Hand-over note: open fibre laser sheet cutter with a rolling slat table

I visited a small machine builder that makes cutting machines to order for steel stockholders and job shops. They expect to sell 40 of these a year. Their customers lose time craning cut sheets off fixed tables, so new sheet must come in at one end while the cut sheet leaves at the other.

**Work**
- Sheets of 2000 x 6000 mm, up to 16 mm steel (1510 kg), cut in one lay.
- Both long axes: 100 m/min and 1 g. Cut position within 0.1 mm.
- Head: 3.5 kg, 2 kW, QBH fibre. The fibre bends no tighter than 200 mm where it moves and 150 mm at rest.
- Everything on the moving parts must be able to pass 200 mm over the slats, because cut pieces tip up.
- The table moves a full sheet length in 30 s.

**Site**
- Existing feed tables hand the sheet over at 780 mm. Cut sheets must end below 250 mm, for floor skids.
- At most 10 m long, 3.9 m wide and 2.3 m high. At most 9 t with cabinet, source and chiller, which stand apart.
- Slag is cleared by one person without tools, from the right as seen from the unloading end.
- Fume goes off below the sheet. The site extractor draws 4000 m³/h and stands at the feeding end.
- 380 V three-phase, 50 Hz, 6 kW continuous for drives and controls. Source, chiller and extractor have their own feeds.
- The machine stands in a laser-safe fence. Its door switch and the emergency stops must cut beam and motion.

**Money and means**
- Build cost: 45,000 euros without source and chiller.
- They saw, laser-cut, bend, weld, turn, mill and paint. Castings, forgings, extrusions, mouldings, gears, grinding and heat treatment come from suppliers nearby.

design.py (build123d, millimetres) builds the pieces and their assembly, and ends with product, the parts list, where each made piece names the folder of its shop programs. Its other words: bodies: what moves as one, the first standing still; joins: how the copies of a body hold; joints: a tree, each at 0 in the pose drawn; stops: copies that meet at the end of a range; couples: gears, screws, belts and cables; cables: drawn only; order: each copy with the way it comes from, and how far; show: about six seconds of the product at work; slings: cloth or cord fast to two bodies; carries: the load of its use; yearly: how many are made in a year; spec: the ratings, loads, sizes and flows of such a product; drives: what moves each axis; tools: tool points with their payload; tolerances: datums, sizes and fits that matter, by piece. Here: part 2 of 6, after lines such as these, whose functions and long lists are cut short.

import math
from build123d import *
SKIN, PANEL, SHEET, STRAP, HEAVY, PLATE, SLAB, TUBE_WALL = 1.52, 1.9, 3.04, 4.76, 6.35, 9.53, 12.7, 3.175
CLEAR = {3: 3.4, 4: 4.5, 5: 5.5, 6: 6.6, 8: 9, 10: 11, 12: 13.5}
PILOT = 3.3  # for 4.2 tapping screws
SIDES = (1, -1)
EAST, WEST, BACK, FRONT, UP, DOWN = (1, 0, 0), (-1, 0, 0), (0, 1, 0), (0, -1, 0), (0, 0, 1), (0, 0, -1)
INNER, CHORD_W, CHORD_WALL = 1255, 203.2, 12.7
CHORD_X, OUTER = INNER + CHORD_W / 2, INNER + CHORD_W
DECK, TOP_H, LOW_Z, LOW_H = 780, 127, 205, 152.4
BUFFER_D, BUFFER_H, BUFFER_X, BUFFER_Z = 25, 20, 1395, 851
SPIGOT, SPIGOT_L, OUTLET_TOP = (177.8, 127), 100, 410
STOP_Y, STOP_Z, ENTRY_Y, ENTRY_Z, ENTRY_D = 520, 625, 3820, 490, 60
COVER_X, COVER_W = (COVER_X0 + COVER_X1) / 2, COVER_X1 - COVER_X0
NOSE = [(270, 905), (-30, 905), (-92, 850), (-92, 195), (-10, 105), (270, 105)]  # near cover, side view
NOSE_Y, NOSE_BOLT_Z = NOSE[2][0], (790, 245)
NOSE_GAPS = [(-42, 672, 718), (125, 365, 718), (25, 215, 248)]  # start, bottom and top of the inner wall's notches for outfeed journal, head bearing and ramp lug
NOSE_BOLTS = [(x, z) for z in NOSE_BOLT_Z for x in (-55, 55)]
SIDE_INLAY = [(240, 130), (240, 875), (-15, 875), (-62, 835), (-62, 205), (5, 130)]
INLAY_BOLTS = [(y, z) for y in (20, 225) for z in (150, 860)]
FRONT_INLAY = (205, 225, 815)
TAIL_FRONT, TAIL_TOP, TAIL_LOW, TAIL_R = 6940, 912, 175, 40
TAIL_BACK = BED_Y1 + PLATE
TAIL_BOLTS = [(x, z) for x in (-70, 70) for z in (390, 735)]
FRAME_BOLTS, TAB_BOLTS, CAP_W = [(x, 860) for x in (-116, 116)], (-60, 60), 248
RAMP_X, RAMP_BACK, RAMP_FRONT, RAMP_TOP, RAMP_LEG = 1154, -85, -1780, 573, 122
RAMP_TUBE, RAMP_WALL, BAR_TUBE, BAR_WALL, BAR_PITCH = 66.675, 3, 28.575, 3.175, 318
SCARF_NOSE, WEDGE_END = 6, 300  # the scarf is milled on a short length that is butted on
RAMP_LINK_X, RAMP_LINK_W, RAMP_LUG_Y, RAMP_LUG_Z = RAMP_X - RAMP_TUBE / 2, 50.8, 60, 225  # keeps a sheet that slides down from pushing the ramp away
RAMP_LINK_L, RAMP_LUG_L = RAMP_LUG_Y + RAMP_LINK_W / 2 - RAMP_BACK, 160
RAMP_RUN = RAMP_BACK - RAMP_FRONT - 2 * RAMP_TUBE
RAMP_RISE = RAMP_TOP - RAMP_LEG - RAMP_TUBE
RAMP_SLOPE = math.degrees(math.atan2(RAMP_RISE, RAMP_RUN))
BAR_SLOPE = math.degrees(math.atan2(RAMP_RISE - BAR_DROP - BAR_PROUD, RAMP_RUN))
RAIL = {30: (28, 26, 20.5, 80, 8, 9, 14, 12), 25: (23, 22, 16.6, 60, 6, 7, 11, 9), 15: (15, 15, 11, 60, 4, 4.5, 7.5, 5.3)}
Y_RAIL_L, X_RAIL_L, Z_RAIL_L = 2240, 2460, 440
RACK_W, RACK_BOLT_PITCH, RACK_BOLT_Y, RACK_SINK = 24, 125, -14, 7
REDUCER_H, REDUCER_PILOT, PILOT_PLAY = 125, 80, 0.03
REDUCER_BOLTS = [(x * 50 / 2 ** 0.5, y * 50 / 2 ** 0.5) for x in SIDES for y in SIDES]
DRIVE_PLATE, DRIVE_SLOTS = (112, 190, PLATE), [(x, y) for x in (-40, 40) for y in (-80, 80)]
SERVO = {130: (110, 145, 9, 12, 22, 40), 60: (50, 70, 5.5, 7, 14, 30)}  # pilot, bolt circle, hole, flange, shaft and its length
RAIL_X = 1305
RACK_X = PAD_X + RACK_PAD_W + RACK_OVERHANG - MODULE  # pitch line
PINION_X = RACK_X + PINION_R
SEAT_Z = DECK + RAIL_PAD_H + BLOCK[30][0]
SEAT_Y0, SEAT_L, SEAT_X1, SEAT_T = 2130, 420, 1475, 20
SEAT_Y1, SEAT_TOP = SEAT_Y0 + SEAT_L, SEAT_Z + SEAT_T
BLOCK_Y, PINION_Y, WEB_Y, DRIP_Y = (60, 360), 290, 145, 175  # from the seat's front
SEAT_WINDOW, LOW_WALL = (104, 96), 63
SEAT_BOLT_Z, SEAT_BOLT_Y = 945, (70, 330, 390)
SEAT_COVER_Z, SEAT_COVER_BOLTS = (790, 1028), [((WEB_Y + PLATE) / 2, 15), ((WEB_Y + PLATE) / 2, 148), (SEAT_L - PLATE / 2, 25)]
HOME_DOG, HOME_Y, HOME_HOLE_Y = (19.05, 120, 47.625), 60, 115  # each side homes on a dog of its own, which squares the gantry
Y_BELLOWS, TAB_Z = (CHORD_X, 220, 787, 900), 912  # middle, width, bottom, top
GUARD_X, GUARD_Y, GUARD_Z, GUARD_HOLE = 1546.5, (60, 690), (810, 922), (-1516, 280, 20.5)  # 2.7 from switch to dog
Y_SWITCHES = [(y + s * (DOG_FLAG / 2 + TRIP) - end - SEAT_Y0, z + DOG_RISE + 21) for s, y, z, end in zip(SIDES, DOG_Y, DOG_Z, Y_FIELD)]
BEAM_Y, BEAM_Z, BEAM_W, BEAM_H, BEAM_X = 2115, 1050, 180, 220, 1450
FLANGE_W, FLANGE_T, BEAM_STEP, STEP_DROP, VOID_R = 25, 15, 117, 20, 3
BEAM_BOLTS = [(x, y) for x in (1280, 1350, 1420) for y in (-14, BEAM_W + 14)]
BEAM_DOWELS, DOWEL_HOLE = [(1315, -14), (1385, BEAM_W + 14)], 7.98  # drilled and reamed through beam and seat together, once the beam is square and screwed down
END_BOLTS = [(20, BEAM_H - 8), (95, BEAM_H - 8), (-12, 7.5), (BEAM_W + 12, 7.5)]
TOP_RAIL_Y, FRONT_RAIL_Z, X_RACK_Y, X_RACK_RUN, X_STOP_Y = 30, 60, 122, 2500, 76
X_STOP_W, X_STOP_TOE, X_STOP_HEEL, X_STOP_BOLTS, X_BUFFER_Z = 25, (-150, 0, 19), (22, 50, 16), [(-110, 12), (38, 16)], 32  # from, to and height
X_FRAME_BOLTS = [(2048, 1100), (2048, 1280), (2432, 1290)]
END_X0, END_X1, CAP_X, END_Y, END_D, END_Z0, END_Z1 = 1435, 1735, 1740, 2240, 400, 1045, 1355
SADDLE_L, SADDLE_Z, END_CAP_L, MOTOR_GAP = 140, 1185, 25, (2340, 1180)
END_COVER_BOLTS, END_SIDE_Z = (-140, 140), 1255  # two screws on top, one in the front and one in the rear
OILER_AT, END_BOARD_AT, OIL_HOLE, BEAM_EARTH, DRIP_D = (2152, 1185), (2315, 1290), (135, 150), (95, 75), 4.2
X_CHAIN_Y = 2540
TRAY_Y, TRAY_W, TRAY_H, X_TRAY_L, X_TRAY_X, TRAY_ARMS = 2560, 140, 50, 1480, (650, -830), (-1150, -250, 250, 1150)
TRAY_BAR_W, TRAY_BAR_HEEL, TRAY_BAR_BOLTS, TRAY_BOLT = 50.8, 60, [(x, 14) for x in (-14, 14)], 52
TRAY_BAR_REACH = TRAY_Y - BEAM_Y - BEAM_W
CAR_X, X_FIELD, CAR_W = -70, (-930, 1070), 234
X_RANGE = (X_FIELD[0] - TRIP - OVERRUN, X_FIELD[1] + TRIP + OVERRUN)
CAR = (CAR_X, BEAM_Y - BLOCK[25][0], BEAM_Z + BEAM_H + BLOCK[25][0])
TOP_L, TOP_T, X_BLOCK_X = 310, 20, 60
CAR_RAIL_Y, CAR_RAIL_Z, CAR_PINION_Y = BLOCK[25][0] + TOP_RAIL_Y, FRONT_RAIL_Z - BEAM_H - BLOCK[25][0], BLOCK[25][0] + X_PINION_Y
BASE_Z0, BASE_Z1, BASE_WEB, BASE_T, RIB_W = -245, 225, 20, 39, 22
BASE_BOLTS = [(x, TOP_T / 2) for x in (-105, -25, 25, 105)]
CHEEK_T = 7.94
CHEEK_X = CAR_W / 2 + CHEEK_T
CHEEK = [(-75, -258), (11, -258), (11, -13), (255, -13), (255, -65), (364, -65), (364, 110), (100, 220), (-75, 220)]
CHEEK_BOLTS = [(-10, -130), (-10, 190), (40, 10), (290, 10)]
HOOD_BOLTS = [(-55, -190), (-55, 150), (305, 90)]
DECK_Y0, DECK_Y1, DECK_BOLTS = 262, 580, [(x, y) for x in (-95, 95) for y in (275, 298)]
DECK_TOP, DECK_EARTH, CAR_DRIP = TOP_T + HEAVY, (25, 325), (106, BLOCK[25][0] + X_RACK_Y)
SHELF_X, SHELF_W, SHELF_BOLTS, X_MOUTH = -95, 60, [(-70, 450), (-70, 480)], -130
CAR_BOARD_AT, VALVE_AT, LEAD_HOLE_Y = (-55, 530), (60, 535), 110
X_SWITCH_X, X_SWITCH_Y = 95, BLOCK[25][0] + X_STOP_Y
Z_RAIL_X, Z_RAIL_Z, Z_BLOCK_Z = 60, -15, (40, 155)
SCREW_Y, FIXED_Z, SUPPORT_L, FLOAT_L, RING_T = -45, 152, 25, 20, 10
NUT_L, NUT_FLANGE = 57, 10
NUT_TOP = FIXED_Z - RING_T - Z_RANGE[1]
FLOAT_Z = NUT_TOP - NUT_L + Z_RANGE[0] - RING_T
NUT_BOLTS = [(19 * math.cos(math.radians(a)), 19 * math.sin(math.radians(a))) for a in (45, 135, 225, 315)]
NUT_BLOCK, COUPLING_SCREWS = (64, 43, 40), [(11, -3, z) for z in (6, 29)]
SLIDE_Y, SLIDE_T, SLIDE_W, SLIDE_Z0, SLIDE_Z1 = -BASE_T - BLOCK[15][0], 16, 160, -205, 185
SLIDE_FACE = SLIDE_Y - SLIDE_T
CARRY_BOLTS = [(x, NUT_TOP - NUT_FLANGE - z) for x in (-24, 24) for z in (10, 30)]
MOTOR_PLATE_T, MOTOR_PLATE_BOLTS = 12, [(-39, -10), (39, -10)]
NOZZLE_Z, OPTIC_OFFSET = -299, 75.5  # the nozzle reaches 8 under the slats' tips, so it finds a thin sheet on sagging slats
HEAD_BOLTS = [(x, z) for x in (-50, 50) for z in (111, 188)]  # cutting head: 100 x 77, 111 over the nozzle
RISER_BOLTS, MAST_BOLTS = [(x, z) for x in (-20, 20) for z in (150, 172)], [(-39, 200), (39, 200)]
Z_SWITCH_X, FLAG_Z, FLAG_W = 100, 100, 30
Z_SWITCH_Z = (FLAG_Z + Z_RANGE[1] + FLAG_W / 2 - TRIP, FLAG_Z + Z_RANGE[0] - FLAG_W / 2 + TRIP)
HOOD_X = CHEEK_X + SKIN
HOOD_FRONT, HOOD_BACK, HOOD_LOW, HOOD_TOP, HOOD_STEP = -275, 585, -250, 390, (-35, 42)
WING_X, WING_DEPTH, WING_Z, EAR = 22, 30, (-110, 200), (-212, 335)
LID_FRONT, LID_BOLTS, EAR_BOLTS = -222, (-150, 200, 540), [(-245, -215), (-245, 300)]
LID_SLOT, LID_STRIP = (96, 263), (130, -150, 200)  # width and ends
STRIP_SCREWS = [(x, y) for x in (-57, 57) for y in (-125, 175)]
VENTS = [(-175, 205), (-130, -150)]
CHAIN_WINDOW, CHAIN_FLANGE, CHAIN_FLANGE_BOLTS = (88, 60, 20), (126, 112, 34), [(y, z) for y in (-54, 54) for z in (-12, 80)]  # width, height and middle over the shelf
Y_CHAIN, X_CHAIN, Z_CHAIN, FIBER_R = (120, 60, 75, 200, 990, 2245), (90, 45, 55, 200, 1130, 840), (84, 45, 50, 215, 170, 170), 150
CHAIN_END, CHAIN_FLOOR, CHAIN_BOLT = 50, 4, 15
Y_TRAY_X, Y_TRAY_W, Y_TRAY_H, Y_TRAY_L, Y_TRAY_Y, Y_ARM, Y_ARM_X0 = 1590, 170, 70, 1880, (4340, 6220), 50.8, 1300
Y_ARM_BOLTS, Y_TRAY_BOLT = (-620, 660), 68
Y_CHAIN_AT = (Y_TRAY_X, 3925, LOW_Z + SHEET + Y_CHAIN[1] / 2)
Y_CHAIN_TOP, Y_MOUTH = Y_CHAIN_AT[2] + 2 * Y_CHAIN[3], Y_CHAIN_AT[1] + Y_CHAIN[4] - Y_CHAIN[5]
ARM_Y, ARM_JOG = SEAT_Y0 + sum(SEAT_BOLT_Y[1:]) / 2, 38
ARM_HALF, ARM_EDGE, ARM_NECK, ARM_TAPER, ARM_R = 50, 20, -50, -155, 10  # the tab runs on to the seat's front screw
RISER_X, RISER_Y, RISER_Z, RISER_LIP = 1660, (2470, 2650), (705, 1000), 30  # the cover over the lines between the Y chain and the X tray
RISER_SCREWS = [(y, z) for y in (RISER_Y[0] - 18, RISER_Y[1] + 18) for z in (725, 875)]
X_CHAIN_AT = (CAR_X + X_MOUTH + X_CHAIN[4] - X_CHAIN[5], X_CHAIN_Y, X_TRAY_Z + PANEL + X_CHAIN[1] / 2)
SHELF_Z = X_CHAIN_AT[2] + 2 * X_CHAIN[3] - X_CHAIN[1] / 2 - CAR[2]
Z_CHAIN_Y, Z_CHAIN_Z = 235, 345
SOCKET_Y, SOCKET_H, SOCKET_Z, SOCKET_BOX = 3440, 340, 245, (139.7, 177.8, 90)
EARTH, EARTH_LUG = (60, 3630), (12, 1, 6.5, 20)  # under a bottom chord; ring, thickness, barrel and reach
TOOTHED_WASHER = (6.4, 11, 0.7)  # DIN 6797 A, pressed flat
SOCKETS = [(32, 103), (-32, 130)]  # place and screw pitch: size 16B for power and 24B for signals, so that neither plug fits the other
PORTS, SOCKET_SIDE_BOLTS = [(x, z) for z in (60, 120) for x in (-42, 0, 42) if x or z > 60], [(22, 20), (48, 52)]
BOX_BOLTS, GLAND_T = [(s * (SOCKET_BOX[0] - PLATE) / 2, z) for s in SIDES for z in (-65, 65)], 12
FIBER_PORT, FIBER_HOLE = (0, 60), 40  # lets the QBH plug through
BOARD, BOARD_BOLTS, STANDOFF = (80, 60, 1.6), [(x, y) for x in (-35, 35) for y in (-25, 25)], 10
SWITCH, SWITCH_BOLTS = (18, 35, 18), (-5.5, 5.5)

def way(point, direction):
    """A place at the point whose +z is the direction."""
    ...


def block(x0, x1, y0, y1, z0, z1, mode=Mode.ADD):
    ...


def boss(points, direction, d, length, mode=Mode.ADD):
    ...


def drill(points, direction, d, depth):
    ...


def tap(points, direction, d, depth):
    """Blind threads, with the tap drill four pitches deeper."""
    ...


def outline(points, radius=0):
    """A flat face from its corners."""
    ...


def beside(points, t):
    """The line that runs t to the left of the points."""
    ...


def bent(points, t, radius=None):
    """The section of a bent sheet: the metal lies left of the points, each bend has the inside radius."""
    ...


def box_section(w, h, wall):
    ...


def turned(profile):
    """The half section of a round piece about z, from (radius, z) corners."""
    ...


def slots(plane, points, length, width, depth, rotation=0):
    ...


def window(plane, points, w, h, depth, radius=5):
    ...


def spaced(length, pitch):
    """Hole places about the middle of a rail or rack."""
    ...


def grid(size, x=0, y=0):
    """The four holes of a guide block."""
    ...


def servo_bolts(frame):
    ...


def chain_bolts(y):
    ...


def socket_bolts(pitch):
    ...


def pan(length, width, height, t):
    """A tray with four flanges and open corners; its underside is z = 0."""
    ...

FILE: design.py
def make_data_plate():
    with BuildPart() as plate:
        with BuildSketch(Plane.YZ):
            RectangleRounded(200, 160, 6)
        extrude(amount=SKIN)
    return plate.part


def make_corner_shell():
    """Top, front and bottom of a near corner cover, about the floor at y = 0."""
    with BuildPart() as shell:
        extrude(Plane.YZ * bent(NOSE, PANEL), amount=COVER_W / 2 - PANEL, both=True)
        window(Plane.XZ.offset(-NOSE_Y), [(0, sum(NOSE_BOLT_Z) / 2)], FRONT_INLAY[0] - 40, NOSE_BOLT_Z[0] - NOSE_BOLT_Z[1] - 70, 2 * PANEL, 10)
        drill([(x, NOSE_Y, z) for x, z in NOSE_BOLTS], BACK, CLEAR[8], PANEL)
    return shell.part


def make_corner_outer_wall():
    with BuildPart() as wall:
        extrude(Plane.YZ * outline(NOSE), amount=PANEL / 2, both=True)
        window(Plane.YZ, [(85, 505)], 260, 640, PANEL, 10)  # reaches the head bearing
        drill([(PANEL / 2, y, z) for y, z in INLAY_BOLTS], WEST, PILOT, PANEL)
    return wall.part


def make_corner_inner_wall():
    with BuildPart() as wall:
        extrude(Plane.YZ * outline(NOSE), amount=PANEL / 2, both=True)
        for y, low, high in NOSE_GAPS:
            window(Plane.YZ, [(y + 250, (low + high) / 2)], 500, high - low, PANEL, 10)
    return wall.part


def make_corner_side_door():
    with BuildPart() as door:
        extrude(Plane.YZ * outline(SIDE_INLAY, 8), amount=SKIN / 2, both=True)
        drill([(SKIN / 2, y, z) for y, z in INLAY_BOLTS], WEST, CLEAR[4], SKIN)
    return door.part


def make_corner_front_door():
    width, low, high = FRONT_INLAY
    with BuildPart() as door:
        extrude(Plane.XZ * outline([(-width / 2, low), (width / 2, low), (width / 2, high), (-width / 2, high)], 3), amount=SKIN)
        drill([(x, 0, z) for x, z in NOSE_BOLTS], FRONT, CLEAR[6], SKIN)
    return door.part


def make_tail_shell():
    """Outer side and round top of a far corner cover; the short inner leg stops over the last pillow block."""
    with BuildPart() as shell:
        extrude(Plane.XZ * bent([(COVER_W / 2, TAIL_LOW), (COVER_W / 2, TAIL_TOP), (-COVER_W / 2, TAIL_TOP), (-COVER_W / 2, 795)], PANEL, TAIL_R), amount=(TAIL_BACK - TAIL_FRONT) / 2, both=True)
    return shell.part


def make_tail_wall():
    with BuildPart() as wall:
        with BuildSketch(Plane.XZ) as face:
            with Locations((0, (TAIL_TOP + TAIL_LOW) / 2)):
                Rectangle(COVER_W, TAIL_TOP - TAIL_LOW)
            fillet(face.vertices().group_by(Axis.Y)[-1], TAIL_R + PANEL)
        extrude(amount=PANEL / 2, both=True)
        drill([(x, -PANEL / 2, z) for x, z in TAIL_BOLTS], BACK, CLEAR[8], PANEL)
        drill([(0, -PANEL / 2, STOP_Z)], BACK, 22.3, PANEL)
        window(Plane.XZ, [(0, LOW_Z + LOW_H / 2)], SPIGOT[0] + 12, SPIGOT[1] + 12, PANEL)  # the spigot passes here
    return wall.part


# ================================================================ Ramp

def ramp_tube(plane, length):
    with BuildPart() as tube:
        extrude(plane * box_section(RAMP_TUBE, RAMP_TUBE, RAMP_WALL), amount=length / 2, both=True)
    return tube.part


def make_ramp_rail():
    return ramp_tube(Plane.YZ, 2 * RAMP_X)


def make_ramp_leg():
    return ramp_tube(Plane.XY, RAMP_LEG)


def make_ramp_post():
    return ramp_tube(Plane.XY, RAMP_RISE - RAMP_TUBE)


def make_ramp_stretcher():
    return ramp_tube(Plane.XZ, RAMP_RUN)


def make_ramp_link():
    with BuildPart() as link:
        block(-RAMP_LINK_W / 2, RAMP_LINK_W / 2, 0, RAMP_LINK_L, -HEAVY / 2, HEAVY / 2)
        drill([(0, RAMP_LUG_Y - RAMP_BACK, HEAVY / 2)], DOWN, CLEAR[12], HEAVY)
    return link.part


def slope_length(slope):
    return RAMP_RUN / math.cos(math.radians(slope))


def mitred(size, wall, slope):
    """A sloping tube along y whose ends stand plumb once it is tilted."""
    half, lean = slope_length(slope) / 2, size * math.tan(math.radians(slope))
    with BuildPart() as tube:
        extrude(Plane.XZ * box_section(size, size, wall), amount=half + size, both=True)
        extrude(Plane.YZ * outline([(-half - lean, -size), (half - lean, -size), (half + lean, size), (-half + lean, size)]), amount=size, both=True, mode=Mode.INTERSECT)
    return tube.part


def make_ramp_slope():
    return mitred(RAMP_TUBE, RAMP_WALL, RAMP_SLOPE)


def make_ramp_bar():
    return mitred(BAR_TUBE, BAR_WALL, BAR_SLOPE)


def scarf():
    """Where the sloping tube's underside crosses the side stretcher's bottom and top, from the stretcher's front end."""
    under = RAMP_TUBE / math.cos(math.radians(RAMP_SLOPE))
    return [(under - RAMP_TUBE) * RAMP_RUN / RAMP_RISE, under * RAMP_RUN / RAMP_RISE]


def make_ramp_side():
    return ramp_tube(Plane.XZ, RAMP_RUN - WEDGE_END)


def make_ramp_wedge():
    """The side stretcher's front end, scarfed under the sloping tube."""
    low, high = scarf()
    with BuildPart() as tube:
        extrude(Plane.XZ * box_section(RAMP_TUBE, RAMP_TUBE, RAMP_WALL), amount=-WEDGE_END)
        extrude(Plane.YZ * outline([(-1, -RAMP_TUBE / 2), (low, -RAMP_TUBE / 2), (high, RAMP_TUBE / 2), (-1, RAMP_TUBE / 2)]), amount=RAMP_TUBE, both=True, mode=Mode.SUBTRACT)
        block(-RAMP_TUBE, RAMP_TUBE, -1, low + SCARF_NOSE, -RAMP_TUBE, RAMP_TUBE, Mode.SUBTRACT)
    return tube.part


# ================================================================ Gantry

def seat_block_bolts():
    return [p for y in BLOCK_Y for p in grid(30, 0, y)]


def mirrored(part):
    with BuildPart() as left:
        add(mirror(part, about=Plane.YZ, mode=Mode.PRIVATE))
    return left.part


def make_right_seat_base():
    """About the rail's middle at the seat's front."""
    with BuildPart() as base:
        block(INNER - RAIL_X, SEAT_X1 - RAIL_X, 0, SEAT_L, -SEAT_T / 2, SEAT_T / 2)
        window(Plane.XY, [(PINION_X - RAIL_X + 2, PINION_Y)], *SEAT_WINDOW, SEAT_T, 8)
        drill([(x, y, SEAT_T / 2) for x, y in seat_block_bolts()], DOWN, CLEAR[8], SEAT_T)
        drill([(PINION_X - RAIL_X + x, PINION_Y + y, SEAT_T / 2) for x, y in DRIVE_SLOTS], DOWN, 8, SEAT_T)
        drill([(RACK_X - RAIL_X, DRIP_Y, SEAT_T / 2)], DOWN, DRIP_D, SEAT_T)  # holds the oil tube over the rack's teeth
        drill([(BUFFER_X - RAIL_X, HOME_Y + y, SEAT_T / 2) for y in SWITCH_BOLTS], DOWN, 3, SEAT_T)
        drill([(BUFFER_X - RAIL_X, HOME_HOLE_Y, SEAT_T / 2)], DOWN, 9, SEAT_T)  # the home switch's lead
    return base.part


def make_left_seat_base():
    return mirrored(make_right_seat_base())


def make_right_seat_top():
    """About the rail's middle under the beam's front face."""
    with BuildPart() as top:
        block(1245 - RAIL_X, SEAT_X1 - RAIL_X, -FLANGE_W - 2, BEAM_W + FLANGE_W, -SEAT_T / 2, SEAT_T / 2)
        drill([(x - RAIL_X, y, SEAT_T / 2) for x, y in BEAM_BOLTS], DOWN, 8, SEAT_T)
        drill([(x - RAIL_X, y, SEAT_T / 2) for x, y in BEAM_DOWELS], DOWN, DOWEL_HOLE, SEAT_T)
        drill([(x, y + SEAT_Y0 - BEAM_Y, SEAT_T / 2) for x, y in grid(30, 0, BLOCK_Y[0])], DOWN, 18, SEAT_T)  # the block screws go in here
    return top.part


def make_left_seat_top():
    return mirrored(make_right_seat_top())


def seat_wall(x0, height):
    block(x0 - RAIL_X, SEAT_X1 - PLATE - RAIL_X, -PLATE / 2, PLATE / 2, 0, height)


def make_seat_front(height=BEAM_Z - SEAT_T - SEAT_TOP):
    with BuildPart() as wall:
        seat_wall(INNER, height)
        drill([(Y_BELLOWS[0] + x - RAIL_X, -PLATE / 2, TAB_Z - SEAT_TOP) for x in TAB_BOLTS], BACK, 4, PLATE)
    return wall.part


def make_seat_back():
    with BuildPart() as wall:
        add(make_seat_front(LOW_WALL))
        tap([(INNER - RAIL_X, 0, SEAT_COVER_BOLTS[2][1])], EAST, 4, 12)
    return wall.part


def make_seat_web():
    height = BEAM_Z - SEAT_T - SEAT_TOP
    with BuildPart() as wall:
        seat_wall(INNER, height)
        window(Plane.XZ, [(CHORD_X - RAIL_X, height / 2)], 130, 90, PLATE, 20)
    return wall.part


def make_seat_inner_wall():
    height = BEAM_Z - SEAT_T - SEAT_TOP
    with BuildPart() as wall:
        block(-PLATE / 2, PLATE / 2, PLATE, WEB_Y, 0, height)
        window(Plane.YZ, [((WEB_Y + PLATE) / 2, height / 2)], 85, 100, PLATE, 20)
        drill([(PLATE / 2, y, z) for y, z in SEAT_COVER_BOLTS[:2]], WEST, 4, PLATE)
    return wall.part


def make_seat_cover():
    """Closes the seat toward the table, and keeps sparks from blocks and pinion."""
    low, high = [z - SEAT_TOP for z in SEAT_COVER_Z]
    with BuildPart() as cover:
        extrude(Plane.YZ * outline([(0, low), (SEAT_L, low), (SEAT_L, high), (0, high)], 4), amount=PANEL / 2, both=True)
        drill([(PANEL / 2, y, z) for y, z in SEAT_COVER_BOLTS], WEST, CLEAR[4], PANEL)
    return cover.part


def make_seat_outer_wall():
    height = BEAM_Z - SEAT_T - SEAT_TOP
    with BuildPart() as wall:
        extrude(Plane.YZ * outline([(0, 0), (SEAT_L, 0), (SEAT_L, 110), (SEAT_L - 80, height), (0, height)]), amount=PLATE / 2, both=True)
        drill([(PLATE / 2, y, SEAT_BOLT_Z - SEAT_TOP) for y in SEAT_BOLT_Y], WEST, 6, PLATE)
    return wall.part


def make_drive_plate():
    """The slots set the pinion's backlash: 3 each way."""
    w, length, t = DRIVE_PLATE
    with BuildPart() as plate:
        with BuildSketch():
            RectangleRounded(w, length, 8)
        extrude(amount=t)
        drill([(0, 0, t)], DOWN, REDUCER_PILOT + PILOT_PLAY, t)
        drill([(x, y, t) for x, y in REDUCER_BOLTS], DOWN, CLEAR[10], t)
        slots(Plane.XY, DRIVE_SLOTS, 14, CLEAR[8], t)
    return plate.part


def beam_section():
    """Outline and voids of the extrusion, from the foot of its front face."""
    w, h = BEAM_W, BEAM_H
    skin = [(-FLANGE_W, 0), (w + FLANGE_W, 0), (w + FLANGE_W, FLANGE_T), (w, FLANGE_T), (w, h - STEP_DROP), (BEAM_STEP - 2, h - STEP_DROP), (BEAM_STEP - 2, h), (0, h), (0, FLANGE_T), (-FLANGE_W, FLANGE_T)]
    voids = [[(16, 10), (87, 10), (87, 107), (8, 107), (8, 90), (16, 82)], [(93, 10), (w - 8, 10), (w - 8, 107), (93, 107)],
             [(8, 113), (87, 113), (87, h - 16), (8, h - 16)], [(93, 113), (w - 8, 113), (w - 8, h - 28), (105, h - 28), (93, h - 40)]]
    return skin, voids


def x_stop_x():
    """The inner face of an X stop block."""
    return CAR_X + X_RANGE[1] + CHEEK_X + BUFFER_H


def make_beam():
    skin, voids = beam_section()
    with BuildPart() as beam:
        extrude(Plane.YZ * outline(skin), amount=BEAM_X, both=True)
        for void in voids:
            extrude(Plane.YZ * outline(void, VOID_R), amount=BEAM_X, both=True, mode=Mode.SUBTRACT)
        rail = spaced(X_RAIL_L, RAIL[25][3])
        drill([(x, TOP_RAIL_Y, BEAM_H) for x in rail], DOWN, 6, 16)
        drill([(x, 0, FRONT_RAIL_Z) for x in rail], BACK, 6, 16)
        tap([(x, X_RACK_Y + RACK_BOLT_Y, BEAM_H) for x in spaced(X_RACK_RUN, RACK_BOLT_PITCH)], DOWN, 6, 15)
        drill([(s * (x_stop_x() + x), X_STOP_Y, BEAM_H) for s in SIDES for x, _ in X_STOP_BOLTS], DOWN, 6, 16)
        drill([(s * x, y, FLANGE_T) for s in SIDES for x, y in BEAM_BOLTS], DOWN, CLEAR[8], FLANGE_T)
        drill([(s * x, y, FLANGE_T) for s in SIDES for x, y in BEAM_DOWELS], DOWN, DOWEL_HOLE, FLANGE_T)
        drill([(at + x, BEAM_W + y, FLANGE_T) for at in TRAY_ARMS for x, y in TRAY_BAR_BOLTS], DOWN, CLEAR[6], FLANGE_T)
        for s in SIDES:
            tap([(s * BEAM_X, y, z) for y, z in END_BOLTS], (-s, 0, 0), 6, 14)
    return beam.part


def make_x_stop():
    """An upturned T: the upright carries the buffer, the toe is the limit switch's dog."""
    with BuildPart() as stop:
        block(*X_STOP_TOE[:2], -X_STOP_W / 2, X_STOP_W / 2, 0, X_STOP_TOE[2])
        block(*X_STOP_HEEL[:2], -X_STOP_W / 2, X_STOP_W / 2, 0, X_STOP_HEEL[2])
        block(0, X_STOP_HEEL[0], -X_STOP_W / 2, X_STOP_W / 2, 0, X_BUFFER_Z + 12)
        drill([(x, 0, 0) for x, _ in X_STOP_BOLTS], UP, CLEAR[6], X_STOP_TOE[2])
        drill([(X_STOP_BOLTS[0][0], 0, X_STOP_BOLTS[0][1])], UP, 11, X_STOP_TOE[2])
        drill([(0, 0, X_BUFFER_Z)], EAST, 6, X_STOP_HEEL[0])
    return stop.part


def make_beam_end_plate():
    """About the foot of the beam's front face; carries the end cover, the bellows, the oiler and a board."""
    y0, y1, top = END_Y - END_D / 2 + SKIN - BEAM_Y, END_Y + END_D / 2 - SKIN - BEAM_Y, END_Z1 - SKIN - BEAM_Z
    gap_y, gap_z = MOTOR_GAP[0] - BEAM_Y, MOTOR_GAP[1] - BEAM_Z
    with BuildPart() as plate:
        extrude(Plane.YZ * outline([(y0, 0), (gap_y, 0), (gap_y, gap_z), (y1, gap_z), (y1, top - 4), (y1 - 4, top), (y0 + 4, top), (y0, top - 4)]), amount=PLATE / 2, both=True)
        drill([(PLATE / 2, y, z) for y, z in END_BOLTS], WEST, CLEAR[6], PLATE)
        drill([(PLATE / 2, y - BEAM_Y, z - BEAM_Z) for y, z in X_FRAME_BOLTS], WEST, 4, PLATE)
        drill([(PLATE / 2, OILER_AT[0] + y - BEAM_Y, OILER_AT[1] + 115 - BEAM_Z) for y in (-45, 45)], WEST, 6, PLATE)
        drill([(PLATE / 2, END_BOARD_AT[0] + y - BEAM_Y, END_BOARD_AT[1] + z - BEAM_Z) for y, z in BOARD_BOLTS], WEST, 3, PLATE)
        drill([(PLATE / 2, *OIL_HOLE)], WEST, 30, PLATE)
        drill([(PLATE / 2, *BEAM_EARTH)], WEST, 6, PLATE)  # earth point, masked
        tap([(0, END_Y + y - BEAM_Y, top) for y in END_COVER_BOLTS], DOWN, 5, 12)
        for s in SIDES:
            tap([(0, (y0, y1)[s > 0], END_SIDE_Z - BEAM_Z)], (0, -s, 0), 5, 12)
    return plate.part


def make_right_end_cover():
    """About the middle of its top at the inner edge."""
    height = END_Z1 - END_Z0
    with BuildPart() as cover:
        extrude(Plane.YZ * bent([(END_D / 2, -height), (END_D / 2, 0), (-END_D / 2, 0), (-END_D / 2, -height)], SKIN), amount=END_X1 - END_X0)
        window(Plane.XZ.offset(-END_D / 2), [(0, -height)], 100, 2 * (MOTOR_GAP[1] - END_Z0), 2 * SKIN)  # clears the Y motor
        drill([(BEAM_X + PLATE / 2 - END_X0, y, 0) for y in END_COVER_BOLTS], DOWN, CLEAR[5], SKIN)
        drill([(CAP_X - 17 - END_X0, y, 0) for y in END_COVER_BOLTS], DOWN, PILOT, SKIN)
        drill([(BEAM_X + PLATE / 2 - END_X0, -END_D / 2, END_SIDE_Z - END_Z1)], BACK, CLEAR[5], END_D)
    return cover.part


def make_left_end_cover():
    return mirrored(make_right_end_cover())


def make_end_saddle():
    half, drop = END_D / 2 + SKIN, END_Z1 - SADDLE_Z
    with BuildPart() as saddle:
        extrude(Plane.YZ * bent([(half, -drop), (half, SKIN), (-half, SKIN), (-half, -drop)], SKIN, 2 + SKIN), amount=SADDLE_L)
        extrude(Plane.XZ * outline([(3, -drop), (SADDLE_L, -drop), (SADDLE_L, -8)]), amount=half, both=True, mode=Mode.SUBTRACT)
        drill([(BEAM_X + PLATE / 2 - END_X0, y, SKIN) for y in END_COVER_BOLTS], DOWN, CLEAR[5], SKIN)
        drill([(BEAM_X + PLATE / 2 - END_X0, -half, END_SIDE_Z - END_Z1)], BACK, CLEAR[5], 2 * half)
    return saddle.part


def make_end_cap():
    """Lies on its outer face; x is the height."""
    height = END_Z1 - END_Z0 + 2 * SKIN
    with BuildPart() as cap:
        pan(height, END_D + 2 * SKIN, END_CAP_L, SKIN)
        drill([(height / 2, y, 17) for y in END_COVER_BOLTS], WEST, CLEAR[4], SKIN)
    return cap.part


def make_switch_guard():
    """On the left seat's outer wall, about the seat's front."""
    out, (y0, y1), (low, high) = SEAT_X1 - GUARD_X, GUARD_Y, GUARD_Z
    with BuildPart() as guard:
        extrude(Plane.XZ.offset(-y0) * bent([(-SHEET, SEAT_BOLT_Z + 15 - SEAT_Z), (-SHEET, high - SEAT_Z), (out, high - SEAT_Z), (out, low - SEAT_Z)], SHEET), amount=y0 - y1)
        block(-12, 1, SEAT_L, y1, high - SEAT_Z - 5, SEAT_BOLT_Z, Mode.SUBTRACT)
        drill([(-SHEET, y, SEAT_BOLT_Z - SEAT_Z) for y in SEAT_BOLT_Y], EAST, CLEAR[6], SHEET)
        drill([(out, y + dy, z - SEAT_Z) for y, z in Y_SWITCHES for dy in SWITCH_BOLTS], EAST, 3, SHEET)
        drill([(GUARD_HOLE[0] + SEAT_X1, GUARD_HOLE[1], high - SEAT_Z)], DOWN, GUARD_HOLE[2], SHEET)  # switch leads
    return guard.part


def make_chain_arm():
    """Hangs from the right seat and draws the Y chain."""
    shelf, out, end = Y_CHAIN_TOP - Y_CHAIN[1] / 2 - SEAT_BOLT_Z, Y_TRAY_X - SEAT_X1, Y_MOUTH + CHAIN_END - ARM_Y
    front = SEAT_Y0 + SEAT_BOLT_Y[0] - ARM_EDGE - ARM_Y
    with BuildPart() as arm:
        extrude(Plane.XZ.offset(-front) * bent([(0, 15), (0, -30), (ARM_JOG, -30), (ARM_JOG, shelf - STRAP), (out + 60, shelf - STRAP)], STRAP), amount=front - end)
        extrude(Plane.YZ * outline([(front, ARM_NECK), (-ARM_HALF, ARM_TAPER), (-ARM_HALF, shelf - STRAP), (front, shelf - STRAP)]), amount=out + 60, mode=Mode.SUBTRACT)
        extrude(Plane.YZ * outline([(ARM_HALF, ARM_NECK), (end + ARM_R, ARM_NECK), (end + ARM_R, 15 + ARM_R), (ARM_HALF, 15 + ARM_R)], ARM_R), amount=out, mode=Mode.SUBTRACT)
        drill([(STRAP, SEAT_Y0 + y - ARM_Y, 0) for y in SEAT_BOLT_Y], WEST, CLEAR[6], STRAP)
        drill([(ARM_JOG + STRAP, y - ARM_Y, z - SEAT_BOLT_Z) for y, z in RISER_SCREWS], WEST, 5, STRAP)
        drill([(out + x, y, shelf) for x, y in chain_bolts(end - CHAIN_END / 2)], DOWN, CLEAR[5], STRAP)
    return arm.part


def make_riser_cover():
    """A hat on the chain arm, about the arm's outer face."""
    (y0, y1), (low, high), depth = [y - ARM_Y for y in RISER_Y], [z - SEAT_BOLT_Z for z in RISER_Z], RISER_X - SEAT_X1 - ARM_JOG - STRAP
    with BuildPart() as cover:
        extrude(Plane.XY.offset(low) * bent([(0, y1 + RISER_LIP), (0, y1), (depth, y1), (depth, y0), (0, y0), (0, y0 - RISER_LIP)], PANEL), amount=high - low)
        drill([(PANEL, y - ARM_Y, z - SEAT_BOLT_Z) for y, z in RISER_SCREWS], WEST, CLEAR[5], PANEL)
    return cover.part


def tray(width, height, length, t, holes):
    """A channel along y; holes are (x, y, diameter) in its floor."""
    with BuildPart() as channel:
        extrude(Plane.XZ * bent([(-width / 2, height), (-width / 2, 0), (width / 2, 0), (width / 2, height)], t), amount=length / 2, both=True)
        for x, y, d in holes:
            drill([(x, y, t)], DOWN, d, t)
    return channel.part


def make_rear_y_tray(more=()):
    return tray(Y_TRAY_W, Y_TRAY_H, Y_TRAY_L, SHEET, [(s * Y_TRAY_BOLT, y, CLEAR[5]) for s in SIDES for y in Y_ARM_BOLTS] + list(more))


def make_front_y_tray():
    with BuildPart() as channel:
        add(make_rear_y_tray([(x, y - Y_TRAY_Y[0], CLEAR[5]) for x, y in chain_bolts(Y_CHAIN_AT[1] + CHAIN_END / 2)]))
        drill([(Y_TRAY_W / 2, SOCKET_Y + y - Y_TRAY_Y[0], SHEET + z) for y, z in SOCKET_SIDE_BOLTS], WEST, CLEAR[4], Y_TRAY_W)
    return channel.part


def make_right_x_tray():
    return tray(TRAY_W, TRAY_H, X_TRAY_L, PANEL, [(TRAY_BOLT, X_TRAY_X[0] - x, CLEAR[5]) for x in TRAY_ARMS[2:]] + [(x + X_CHAIN_Y - TRAY_Y, y, CLEAR[5]) for x, y in chain_bolts(X_TRAY_X[0] - X_CHAIN_AT[0] + CHAIN_END / 2)])


def make_left_x_tray():
    return tray(TRAY_W, TRAY_H, X_TRAY_L, PANEL, [(TRAY_BOLT, X_TRAY_X[1] - x, CLEAR[5]) for x in TRAY_ARMS[:2]])


def make_tray_bracket():
    """Lies under the beam, screwed through its rear flange."""
    with BuildPart() as bracket:
        block(-TRAY_BAR_W / 2, TRAY_BAR_W / 2, -TRAY_BAR_HEEL, TRAY_BAR_REACH + TRAY_W / 2, -PLATE, 0)
        drill([(x, y, 0) for x, y in TRAY_BAR_BOLTS], DOWN, 6, PLATE)
        drill([(0, TRAY_BAR_REACH + TRAY_BOLT, 0)], DOWN, 5, PLATE)
    return bracket.part


def make_socket_panel():
    """A channel between the tray's walls; the machine's cables and hoses end here."""
    half = Y_TRAY_W / 2 - SHEET
    with BuildPart() as panel:
        extrude(Plane.XY.offset(5) * bent([(-half, 60), (-half, 0), (half, 0), (half, 60)], STRAP), amount=SOCKET_H)
        drill([(half, y, z) for y, z in SOCKET_SIDE_BOLTS], WEST, 4, 2 * half)
        for x, pitch in SOCKETS:
            window(Plane.XZ, [(x, SOCKET_Z)], 36, pitch - 17, 2 * STRAP, 2)  # Han B cut-out
            drill([(x + u, 0, SOCKET_Z + v) for u, v in socket_bolts(pitch)], BACK, 4, STRAP)
        drill([(x, 0, z) for x, z in PORTS], BACK, 20.5, STRAP)
        drill([(FIBER_PORT[0], 0, FIBER_PORT[1])], BACK, FIBER_HOLE, STRAP)
    return panel.part


def make_socket_box():
    """Seal-welded behind the sockets; with the gland plate it shuts their contacts in, away from water and gas."""
    w, h, length = SOCKET_BOX
    with BuildPart() as box:
        extrude(Plane.XZ * box_section(w, h, PLATE), amount=-length)
        tap([(x, length, z) for x, z in BOX_BOLTS], FRONT, 4, 11)
    return box.part


# ================================================================ Carriage and Z axis

def top_block_bolts():
    return [p for s in SIDES for p in grid(25, s * X_BLOCK_X, CAR_RAIL_Y)]


def front_block_bolts():
    return [p for s in SIDES for p in grid(25, s * X_BLOCK_X, CAR_RAIL_Z)]


def z_block_bolts():
    return [p for s in SIDES for z in Z_BLOCK_Z for p in grid(15, s * Z_RAIL_X, z)]


def support_bolts():
    """BK12 and BF12: 46 across."""
    return [(x, z) for x in (-23, 23) for z in (FIXED_Z + 6, FIXED_Z + 19, FLOAT_Z - FLOAT_L / 2)]

def make_carriage_top():
    with BuildPart() as top:
        block(-CAR_W / 2, CAR_W / 2, 0, TOP_L, 0, TOP_T)
        window(Plane.XY, [(0, CAR_PINION_Y + 2)], *SEAT_WINDOW[::-1], TOP_T, 8)
        for d, depth in ((CLEAR[6], TOP_T), (11, 7)):
            drill([(x, y, TOP_T) for x, y in top_block_bolts()], DOWN, d, depth)
        drill([(y, CAR_PINION_Y + x, TOP_T) for x, y in DRIVE_SLOTS], DOWN, 8, TOP_T)
        drill([(x, y, TOP_T) for x, y in DECK_BOLTS], DOWN, 5, TOP_T)
        drill([(s * X_SWITCH_X + dx, X_SWITCH_Y, TOP_T) for s in SIDES for dx in SWITCH_BOLTS], DOWN, 3, TOP_T)
        drill([(0, LEAD_HOLE_Y, TOP_T)], DOWN, 22, TOP_T)  # switch leads
        drill([(*CAR_DRIP, TOP_T)], DOWN, DRIP_D, TOP_T)  # holds the oil tube over the rack's teeth
        tap([(x, 0, z) for x, z in BASE_BOLTS], BACK, 8, 22)
        for s in SIDES:
            tap([(s * CAR_W / 2, y, z) for y, z in CHEEK_BOLTS[2:]], (-s, 0, 0), 5, 13)
    return top.part


def make_z_base():
    """Two ribs carry the Z rails; the ball screw lies between them."""
    with BuildPart() as base:
        block(-CAR_W / 2, CAR_W / 2, -BASE_WEB, 0, BASE_Z0, BASE_Z1)
        for s in SIDES:
            block(s * Z_RAIL_X - RIB_W / 2, s * Z_RAIL_X + RIB_W / 2, -BASE_T, 0, BASE_Z0, BASE_Z1)
        tap([(s * Z_RAIL_X, -BASE_T, Z_RAIL_Z + z) for s in SIDES for z in spaced(Z_RAIL_L, RAIL[15][3])], BACK, 4, 9)
        for points, size, head in ((front_block_bolts() + MAST_BOLTS, 6, 11), (BASE_BOLTS, 8, 14)):
            drill([(x, -BASE_WEB, z) for x, z in points], BACK, CLEAR[size], BASE_WEB)
            drill([(x, -BASE_WEB, z) for x, z in points], BACK, head, size + 1)
        drill([(x, -BASE_WEB, z) for x, z in support_bolts()], BACK, 6, BASE_WEB)
        drill([(Z_SWITCH_X, -BASE_WEB, z + dz) for z in Z_SWITCH_Z for dz in SWITCH_BOLTS], BACK, 3, BASE_WEB)
        tap([(x, y, BASE_Z1) for x, y in MOTOR_PLATE_BOLTS], DOWN, 6, 11)
        for s in SIDES:
            tap([(s * CAR_W / 2, y, z) for y, z in CHEEK_BOLTS[:2]], (-s, 0, 0), 5, 13)
    return base.part


def make_right_cheek():
    """Braces the carriage and carries bellows and hood; its inner face is x = 0."""
    with BuildPart() as cheek:
        extrude(Plane.YZ * outline(CHEEK, 3), amount=CHEEK_T)
        with Locations(*[way((CHEEK_T, y, z), EAST) for y, z in CHEEK_BOLTS]):
            CounterSinkHole(CLEAR[5] / 2, 5.7, counter_sink_angle=90)
        drill([(CHEEK_T, y, z) for y, z in HOOD_BOLTS], WEST, 5, CHEEK_T)
        drill([(CHEEK_T, y - CAR[1], z - CAR[2]) for y, z in X_FRAME_BOLTS], WEST, 4, CHEEK_T)
    return cheek.part


def make_left_cheek():
    return mirrored(make_right_cheek())


def valve_bolts():
    return [(VALVE_AT[0] + x, VALVE_AT[1]) for x in (-42, 42)]


def make_carriage_deck():
    with BuildPart() as deck:
        extrude(Plane.XY.offset(TOP_T) * outline([(x * (CAR_W / 2 - 5), y) for x, y in ((-1, DECK_Y0), (1, DECK_Y0), (1, DECK_Y1), (-1, DECK_Y1))], 6), amount=HEAVY)
        drill([(x, y, TOP_T) for x, y in DECK_BOLTS], UP, CLEAR[5], HEAVY)
        drill([(x, y, TOP_T) for x, y in SHELF_BOLTS + valve_bolts()], UP, 5, HEAVY)
        drill([(CAR_BOARD_AT[0] + x, CAR_BOARD_AT[1] + y, TOP_T) for x, y in BOARD_BOLTS], UP, 3, HEAVY)
        drill([(*DECK_EARTH, TOP_T)], UP, 6, HEAVY)  # earth point, masked
    return deck.part


def make_chain_shelf():
    """Draws the X chain."""
    middle = X_CHAIN_Y - CAR[1]
    with BuildPart() as shelf:
        extrude(Plane.XZ.offset(-middle) * bent([(X_MOUTH - CHAIN_END, SHELF_Z - STRAP), (SHELF_X, SHELF_Z - STRAP), (SHELF_X, DECK_TOP), (SHELF_X + 38, DECK_TOP)], STRAP), amount=SHELF_W / 2, both=True)
        drill([(x, y, DECK_TOP) for x, y in SHELF_BOLTS], UP, CLEAR[5], STRAP)
        drill([(x, middle + y, SHELF_Z) for y, x in chain_bolts(X_MOUTH - CHAIN_END / 2)], DOWN, CLEAR[5], STRAP)
    return shelf.part


def make_chain_mast():
    """Reaches over the X motor to the Z chain's fixed end."""
    face = Z_CHAIN_Y - Z_CHAIN[1] / 2
    with BuildPart() as mast:
        extrude(Plane.YZ * bent([(face - HEAVY, Z_CHAIN_Z + CHAIN_END), (face - HEAVY, 330), (0, 330), (0, MAST_BOLTS[0][1] - 15)], HEAVY), amount=50, both=True)
        block(-60, -Z_CHAIN[0] / 2, face - 40, face + 1, 300, 500, Mode.SUBTRACT)
        block(Z_CHAIN[0] / 2, 60, face - 40, face + 1, 300, 500, Mode.SUBTRACT)
        drill([(x, 0, z) for x, z in MAST_BOLTS], BACK, 6, HEAVY)
        drill([(x, face, z) for x, z in chain_bolts(Z_CHAIN_Z + CHAIN_END / 2)], FRONT, 5, HEAVY)
    return mast.part


def make_chain_riser():
    """Stands on the Z slide and draws the Z chain."""
    face = Z_CHAIN_Y - 2 * Z_CHAIN[3] + Z_CHAIN[1] / 2
    with BuildPart() as riser:
        extrude(Plane.YZ * bent([(SLIDE_FACE, RISER_BOLTS[0][1] - 12), (SLIDE_FACE, 310), (face + SHEET, 335), (face + SHEET, Z_CHAIN_Z + CHAIN_END)], SHEET), amount=36, both=True)
        drill([(x, SLIDE_FACE, z) for x, z in RISER_BOLTS], FRONT, CLEAR[5], SHEET)
        drill([(x, face, z) for x, z in chain_bolts(Z_CHAIN_Z + CHAIN_END / 2)], BACK, CLEAR[5], SHEET)
    return riser.part


def make_z_motor_plate():
    """About the ball screw's axis."""
    with BuildPart() as plate:
        extrude(outline([(-48, -33), (48, -33), (48, -SCREW_Y), (-48, -SCREW_Y)], 3), amount=MOTOR_PLATE_T)
        drill([(0, 0, 0)], UP, SERVO[60][0] + PILOT_PLAY, MOTOR_PLATE_T)
        drill([(x, y, 0) for x, y in servo_bolts(60)], UP, 5, MOTOR_PLATE_T)
        drill([(x, y - SCREW_Y, 0) for x, y in MOTOR_PLATE_BOLTS], UP, CLEAR[6], MOTOR_PLATE_T)
    return plate.part


def make_nut_block():
    """About the screw's axis, under the nut's flange."""
    w, depth, h = NUT_BLOCK
    face = SLIDE_Y - SCREW_Y
    with BuildPart() as carrier:
        block(-w / 2, w / 2, face, face + depth, -h, 0)
        drill([(0, 0, 0)], DOWN, 28 + PILOT_PLAY, h)
        tap([(x, y, 0) for x, y in NUT_BOLTS], DOWN, 5, 12)
        tap([(x, face, z - NUT_TOP + NUT_FLANGE) for x, z in CARRY_BOLTS], BACK, 6, 12)
    return carrier.part


def make_z_slide():
    with BuildPart() as slide:
        extrude(Plane.XZ.offset(-SLIDE_Y) * outline([(-SLIDE_W / 2, SLIDE_Z0), (SLIDE_W / 2, SLIDE_Z0), (SLIDE_W / 2, SLIDE_Z1), (-SLIDE_W / 2, SLIDE_Z1)], 6), amount=SLIDE_T)
        drill([(x, SLIDE_FACE, z) for x, z in z_block_bolts()], BACK, CLEAR[4], SLIDE_T)
        drill([(x, SLIDE_FACE, z) for x, z in CARRY_BOLTS], BACK, CLEAR[6], SLIDE_T)
        drill([(x, SLIDE_FACE, NOZZLE_Z + z) for x, z in HEAD_BOLTS], BACK, 6, SLIDE_T)
        drill([(x, SLIDE_FACE, z) for x, z in RISER_BOLTS], BACK, 5, SLIDE_T)
        tap([(SLIDE_W / 2, SLIDE_Y - SLIDE_T / 2, FLAG_Z + z) for z in (-8, 8)], WEST, 4, 8)
    return slide.part


def make_z_flag():
    """Passes over the Z limit switches."""
    face = -BASE_WEB - SWITCH[2] - 3
    with BuildPart() as flag:
        extrude(bent([(SLIDE_W / 2 + 30, face), (SLIDE_W / 2, face), (SLIDE_W / 2, SLIDE_FACE)], PANEL), amount=FLAG_W / 2, both=True)
        drill([(SLIDE_W / 2, SLIDE_Y - SLIDE_T / 2, z) for z in (-8, 8)], EAST, CLEAR[4], PANEL)
    return flag.part


def hood_plan():
    """The right side's outer face seen from above: wing tip, front corner, rear end."""
    return [(WING_X, HOOD_FRONT - WING_DEPTH), (HOOD_X, HOOD_FRONT), (HOOD_X, HOOD_BACK)]


def make_right_hood_side(chain_hole=False):
    tip, corner, _ = hood_plan()
    wing = Plane(origin=(*corner, 0), x_dir=(tip[0] - corner[0], tip[1] - corner[1], 0), z_dir=(tip[1] - corner[1], corner[0] - tip[0], 0))
    span, up = math.dist(tip, corner), wing.y_dir.Z
    with BuildPart() as side:
        extrude(Plane.XY.offset(HOOD_LOW) * bent(hood_plan(), SKIN), amount=HOOD_TOP - HOOD_LOW)
        block(0, HOOD_X + 1, HOOD_STEP[0], HOOD_BACK, HOOD_LOW, HOOD_STEP[1], Mode.SUBTRACT)
        block(0, HOOD_X + 1, tip[1] - 5, EAR[0], EAR[1], HOOD_TOP, Mode.SUBTRACT)
        for edge, point in ((HOOD_LOW, WING_Z[0]), (EAR[1], WING_Z[1])):
            extrude(wing * outline([(14, up * edge), (span, up * point), (span + 5, up * point), (span + 5, up * edge)]), amount=2 * SKIN, both=True, mode=Mode.SUBTRACT)
        slots(Plane.YZ.offset(HOOD_X), [(y, z + dz) for y, z in VENTS for dz in (-24, -8, 8, 24)], 56, 7, 2 * SKIN)
        drill([(HOOD_X, y, z) for y, z in HOOD_BOLTS], WEST, CLEAR[5], SKIN)
        drill([(HOOD_X, y, z) for y, z in EAR_BOLTS + [(y, HOOD_TOP - 15) for y in LID_BOLTS]], WEST, CLEAR[4], SKIN)
        if chain_hole:
            window(Plane.YZ.offset(HOOD_X), [(X_CHAIN_Y - CAR[1], SHELF_Z + CHAIN_WINDOW[2])], *CHAIN_WINDOW[:2], 2 * SKIN)
            drill([(HOOD_X, X_CHAIN_Y - CAR[1] + y, SHELF_Z + z) for y, z in CHAIN_FLANGE_BOLTS], WEST, PILOT, SKIN)
    return side.part


def make_left_hood_side():
    return mirrored(make_right_hood_side(chain_hole=True))


def make_chain_flange():
    """Frames the window where the X chain meets the hood."""
    with BuildPart() as flange:
        with BuildSketch(Plane.YZ):
            with Locations((0, CHAIN_FLANGE[2])):
                RectangleRounded(*CHAIN_FLANGE[:2], 6)
        extrude(amount=-PANEL)
        window(Plane.YZ, [(0, CHAIN_WINDOW[2])], *CHAIN_WINDOW[:2], 2 * PANEL)
        drill([(0, y, z) for y, z in CHAIN_FLANGE_BOLTS], WEST, CLEAR[4], PANEL)
    return flange.part


def prow_plan():
    """The blue front lies 3 behind the white wings."""
    (tx, ty), (cx, cy), _ = beside(hood_plan(), SKIN)
    half = [(tx, ty + 3), (cx, cy + 3), (cx, LID_FRONT)]
    return [(-x, y) for x, y in half[::-1]] + half


def make_hood_front():
    with BuildPart() as front:
        extrude(Plane.XY.offset(HOOD_LOW) * bent(prow_plan(), SKIN), amount=HOOD_TOP - SKIN - HOOD_LOW)
        for s in SIDES:
            drill([(s * CHEEK_X, y, z) for y, z in EAR_BOLTS], (-s, 0, 0), PILOT, SKIN)
    return front.part


def make_hood_cap():
    with BuildPart() as cap:
        extrude(outline(prow_plan()), amount=SKIN)
    return cap.part


def make_hood_lid():
    """Its slot lets it slide off to the rear while the Z chain stays on."""
    edge = 2 + SKIN + 0.5
    with BuildPart() as lid:
        extrude(Plane.XZ.offset(-LID_FRONT) * bent([(CHEEK_X, HOOD_TOP - 24), (CHEEK_X, HOOD_TOP), (-CHEEK_X, HOOD_TOP), (-CHEEK_X, HOOD_TOP - 24)], SKIN), amount=LID_FRONT + edge - HOOD_BACK)
        extrude(Plane.YZ * bent([(HOOD_BACK, HOOD_STEP[1]), (HOOD_BACK, HOOD_TOP), (LID_FRONT, HOOD_TOP)], SKIN), amount=CHEEK_X - edge, both=True)
        window(Plane.XY.offset(HOOD_TOP), [(0, LID_FRONT)], LID_SLOT[0], 2 * (LID_SLOT[1] - LID_FRONT), 2 * SKIN, 3)
        drill([(x, y, HOOD_TOP) for x, y in STRIP_SCREWS], DOWN, PILOT, SKIN)
        for s in SIDES:
            drill([(s * CHEEK_X, y, HOOD_TOP - 15) for y in LID_BOLTS], (-s, 0, 0), PILOT, SKIN)
    return lid.part


def make_lid_strip():
    """Closes the lid's slot between the Z chain's legs."""
    width, y0, y1 = LID_STRIP
    with BuildPart() as strip:
        extrude(outline([(-width / 2, y0), (width / 2, y0), (width / 2, y1), (-width / 2, y1)], 4), amount=SKIN)
        drill([(x, y, 0) for x, y in STRIP_SCREWS], UP, CLEAR[4], SKIN)
    return strip.part


def make_sensor_board():
    with BuildPart() as board:
        block(-BOARD[0] / 2, BOARD[0] / 2, -BOARD[1] / 2, BOARD[1] / 2, 0, BOARD[2])
        drill([(x, y, 0) for x, y in BOARD_BOLTS], UP, 3.2, BOARD[2])
    return board.part


# ================================================================ Bought parts

CAP_HEAD = {3: (5.5, 2.5), 4: (7, 3), 5: (8.5, 4), 6: (10, 5), 8: (13, 6), 10: (16, 8), 12: (18, 10), 14: (21, 12)}  # head and key
BUTTON_HEAD = {3: (5.7, 1.65, 2), 4: (7.6, 2.2, 2.5), 5: (9.5, 2.75, 3), 6: (10.5, 3.3, 4), 8: (14, 4.4, 5)}
HEXAGON = {10: (16, 6.4, 8.4), 14: (21, 8.8, 12.8), 16: (24, 10, 14.8), 20: (30, 12.5, 18)}  # flats, head and nut
WASHER = {8: (8.4, 16, 1.6), 10: (10.5, 20, 2)}


def hexagon(flats, z0, z1, mode=Mode.ADD):
    with BuildSketch(Plane.XY.offset(z0), mode=Mode.PRIVATE) as face:
        RegularPolygon(flats / 2, 6, major_radius=False)
    extrude(face.sketch, amount=z1 - z0, mode=mode)


def make_screw(kind, d, length):
    """The head bears on z = 0 and the shank points down."""
    r = d / 2
    shank = [(0, -length), (r - 0.1 * d, -length), (r, 0.1 * d - length)]
    with BuildPart() as screw:
        if kind == "ISO4762":
            head, key = CAP_HEAD[d]
            revolve(turned(shank + [(r, 0), (head / 2, 0), (head / 2, d), (0, d)]), axis=Axis.Z)
            hexagon(key, 0.45 * d, d, Mode.SUBTRACT)
        elif kind == "ISO7380":
            head, high, key = BUTTON_HEAD[d]
            revolve(turned(shank + [(r, 0), (head / 2, 0), (0.45 * head, 0.45 * high), (0.62 * key, high), (0, high)]), axis=Axis.Z)
            hexagon(key, 0.4 * high, high, Mode.SUBTRACT)
        elif kind == "ISO10642":
            revolve(turned(shank + [(r, -0.62 * d), (1.12 * d, 0), (0, 0)]), axis=Axis.Z)
            hexagon(0.6 * d, -0.4 * d, 0, Mode.SUBTRACT)
        elif kind == "ISO4026":
            revolve(turned(shank + [(r, 0), (0, 0)]), axis=Axis.Z)
            hexagon(0.5 * d, -0.4 * d, 0, Mode.SUBTRACT)
        elif kind == "ISO4017":
            revolve(turned(shank + [(r, 0), (0, 0)]), axis=Axis.Z)
            hexagon(HEXAGON[d][0], 0, HEXAGON[d][1])
        else:
            revolve(turned([(0, -length), (0.4, -length), (r, 3.4 - length), (r, 0), (4, 0), (4, 2), (2.6, 3.5), (0, 3.5)]), axis=Axis.Z)
            block(-2, 2, -0.5, 0.5, 1.5, 3.5, Mode.SUBTRACT)
            block(-0.5, 0.5, -2, 2, 1.5, 3.5, Mode.SUBTRACT)
    return screw.part


def make_nut(d):
    with BuildPart() as nut:
        hexagon(HEXAGON[d][0], 0, HEXAGON[d][2])
        drill([(0, 0, 0)], UP, d, HEXAGON[d][2])
    return nut.part


def make_nylon_nut():
    with BuildPart() as nut:
        hexagon(8, 0, 4.7)
        boss([(0, 0, 4.7)], UP, 7.5, 1.5)
        drill([(0, 0, 0)], UP, 5, 6.2)
    return nut.part


def make_washer(d):
    bore, rim, t = WASHER[d]
    with BuildPart() as washer:
        boss([(0, 0, 0)], UP, rim, t)
        drill([(0, 0, 0)], UP, bore, t)
    return washer.part


def make_grommet(hole, wall, bore):
    """The wall lies under z = 0; the inner lip is tapered to push through."""
    rim, neck = hole / 2 + 2, hole / 2
    with BuildPart() as grommet:
        revolve(turned([(bore / 2, 2), (rim, 2), (rim, 0), (neck, 0), (neck, -wall), (rim, -wall), (neck - 1, -wall - 3), (bore / 2, -wall - 3)]), axis=Axis.Z)
    return grommet.part


def make_dowel():
    with BuildPart() as dowel:
        revolve(turned([(0, 0), (3.2, 0), (4, 0.8), (4, 29.2), (3.2, 30), (0, 30)]), axis=Axis.Z)
    return dowel.part


def make_key(key):
    with BuildPart() as bar:
        with BuildSketch():
            SlotOverall(key[2], key[0])
        extrude(amount=key[1])
    return bar.part


def make_earth_lug():
    ring, t, barrel, reach = EARTH_LUG
    with BuildPart() as lug:
        boss([(0, 0, 0)], UP, ring, t)
        block(0, reach / 2 + 2, -barrel / 3, barrel / 3, 0, t)
        boss([(reach / 2, 0, barrel / 2 + 0.2)], EAST, barrel, reach / 2)
        drill([(0, 0, 0)], UP, 6.4, t)
    return lug.part


def make_toothed_washer():
    bore, rim, t = TOOTHED_WASHER
    with BuildPart() as washer:
        with BuildSketch():
            Circle(rim / 2)
            Circle(bore / 2, mode=Mode.SUBTRACT)
            with PolarLocations(rim / 2, 8):
                Rectangle(2.4, 1.6, mode=Mode.SUBTRACT)
        extrude(amount=t)
    return washer.part


def make_standoff():
    with BuildPart() as standoff:
        hexagon(5.5, 0, STANDOFF)
        boss([(0, 0, 0)], DOWN, 3, 6)
        drill([(0, 0, STANDOFF)], DOWN, 3, 6)
    return standoff.part


def rail_section(size, play=0):
    w, h, waist = RAIL[size][0] / 2 + play, RAIL[size][1], RAIL[size][2] / 2 + play
    half = [(w, -play), (w, 0.45 * h), (waist, 0.58 * h), (waist, 0.68 * h), (w, 0.8 * h), (w, 0.95 * h + play), (w - 0.05 * h, h + play)]
    return Plane.YZ * outline(half + [(-y, z) for y, z in half[::-1]])


def make_rail(size, length):
    _, h, _, pitch, _, hole, head, sink = RAIL[size]
    with BuildPart() as rail:
        extrude(rail_section(size), amount=length / 2, both=True)
        with Locations(*[(x, 0, h) for x in spaced(length, pitch)]):
            CounterBoreHole(hole / 2, head / 2, sink, depth=h)
    return rail.part
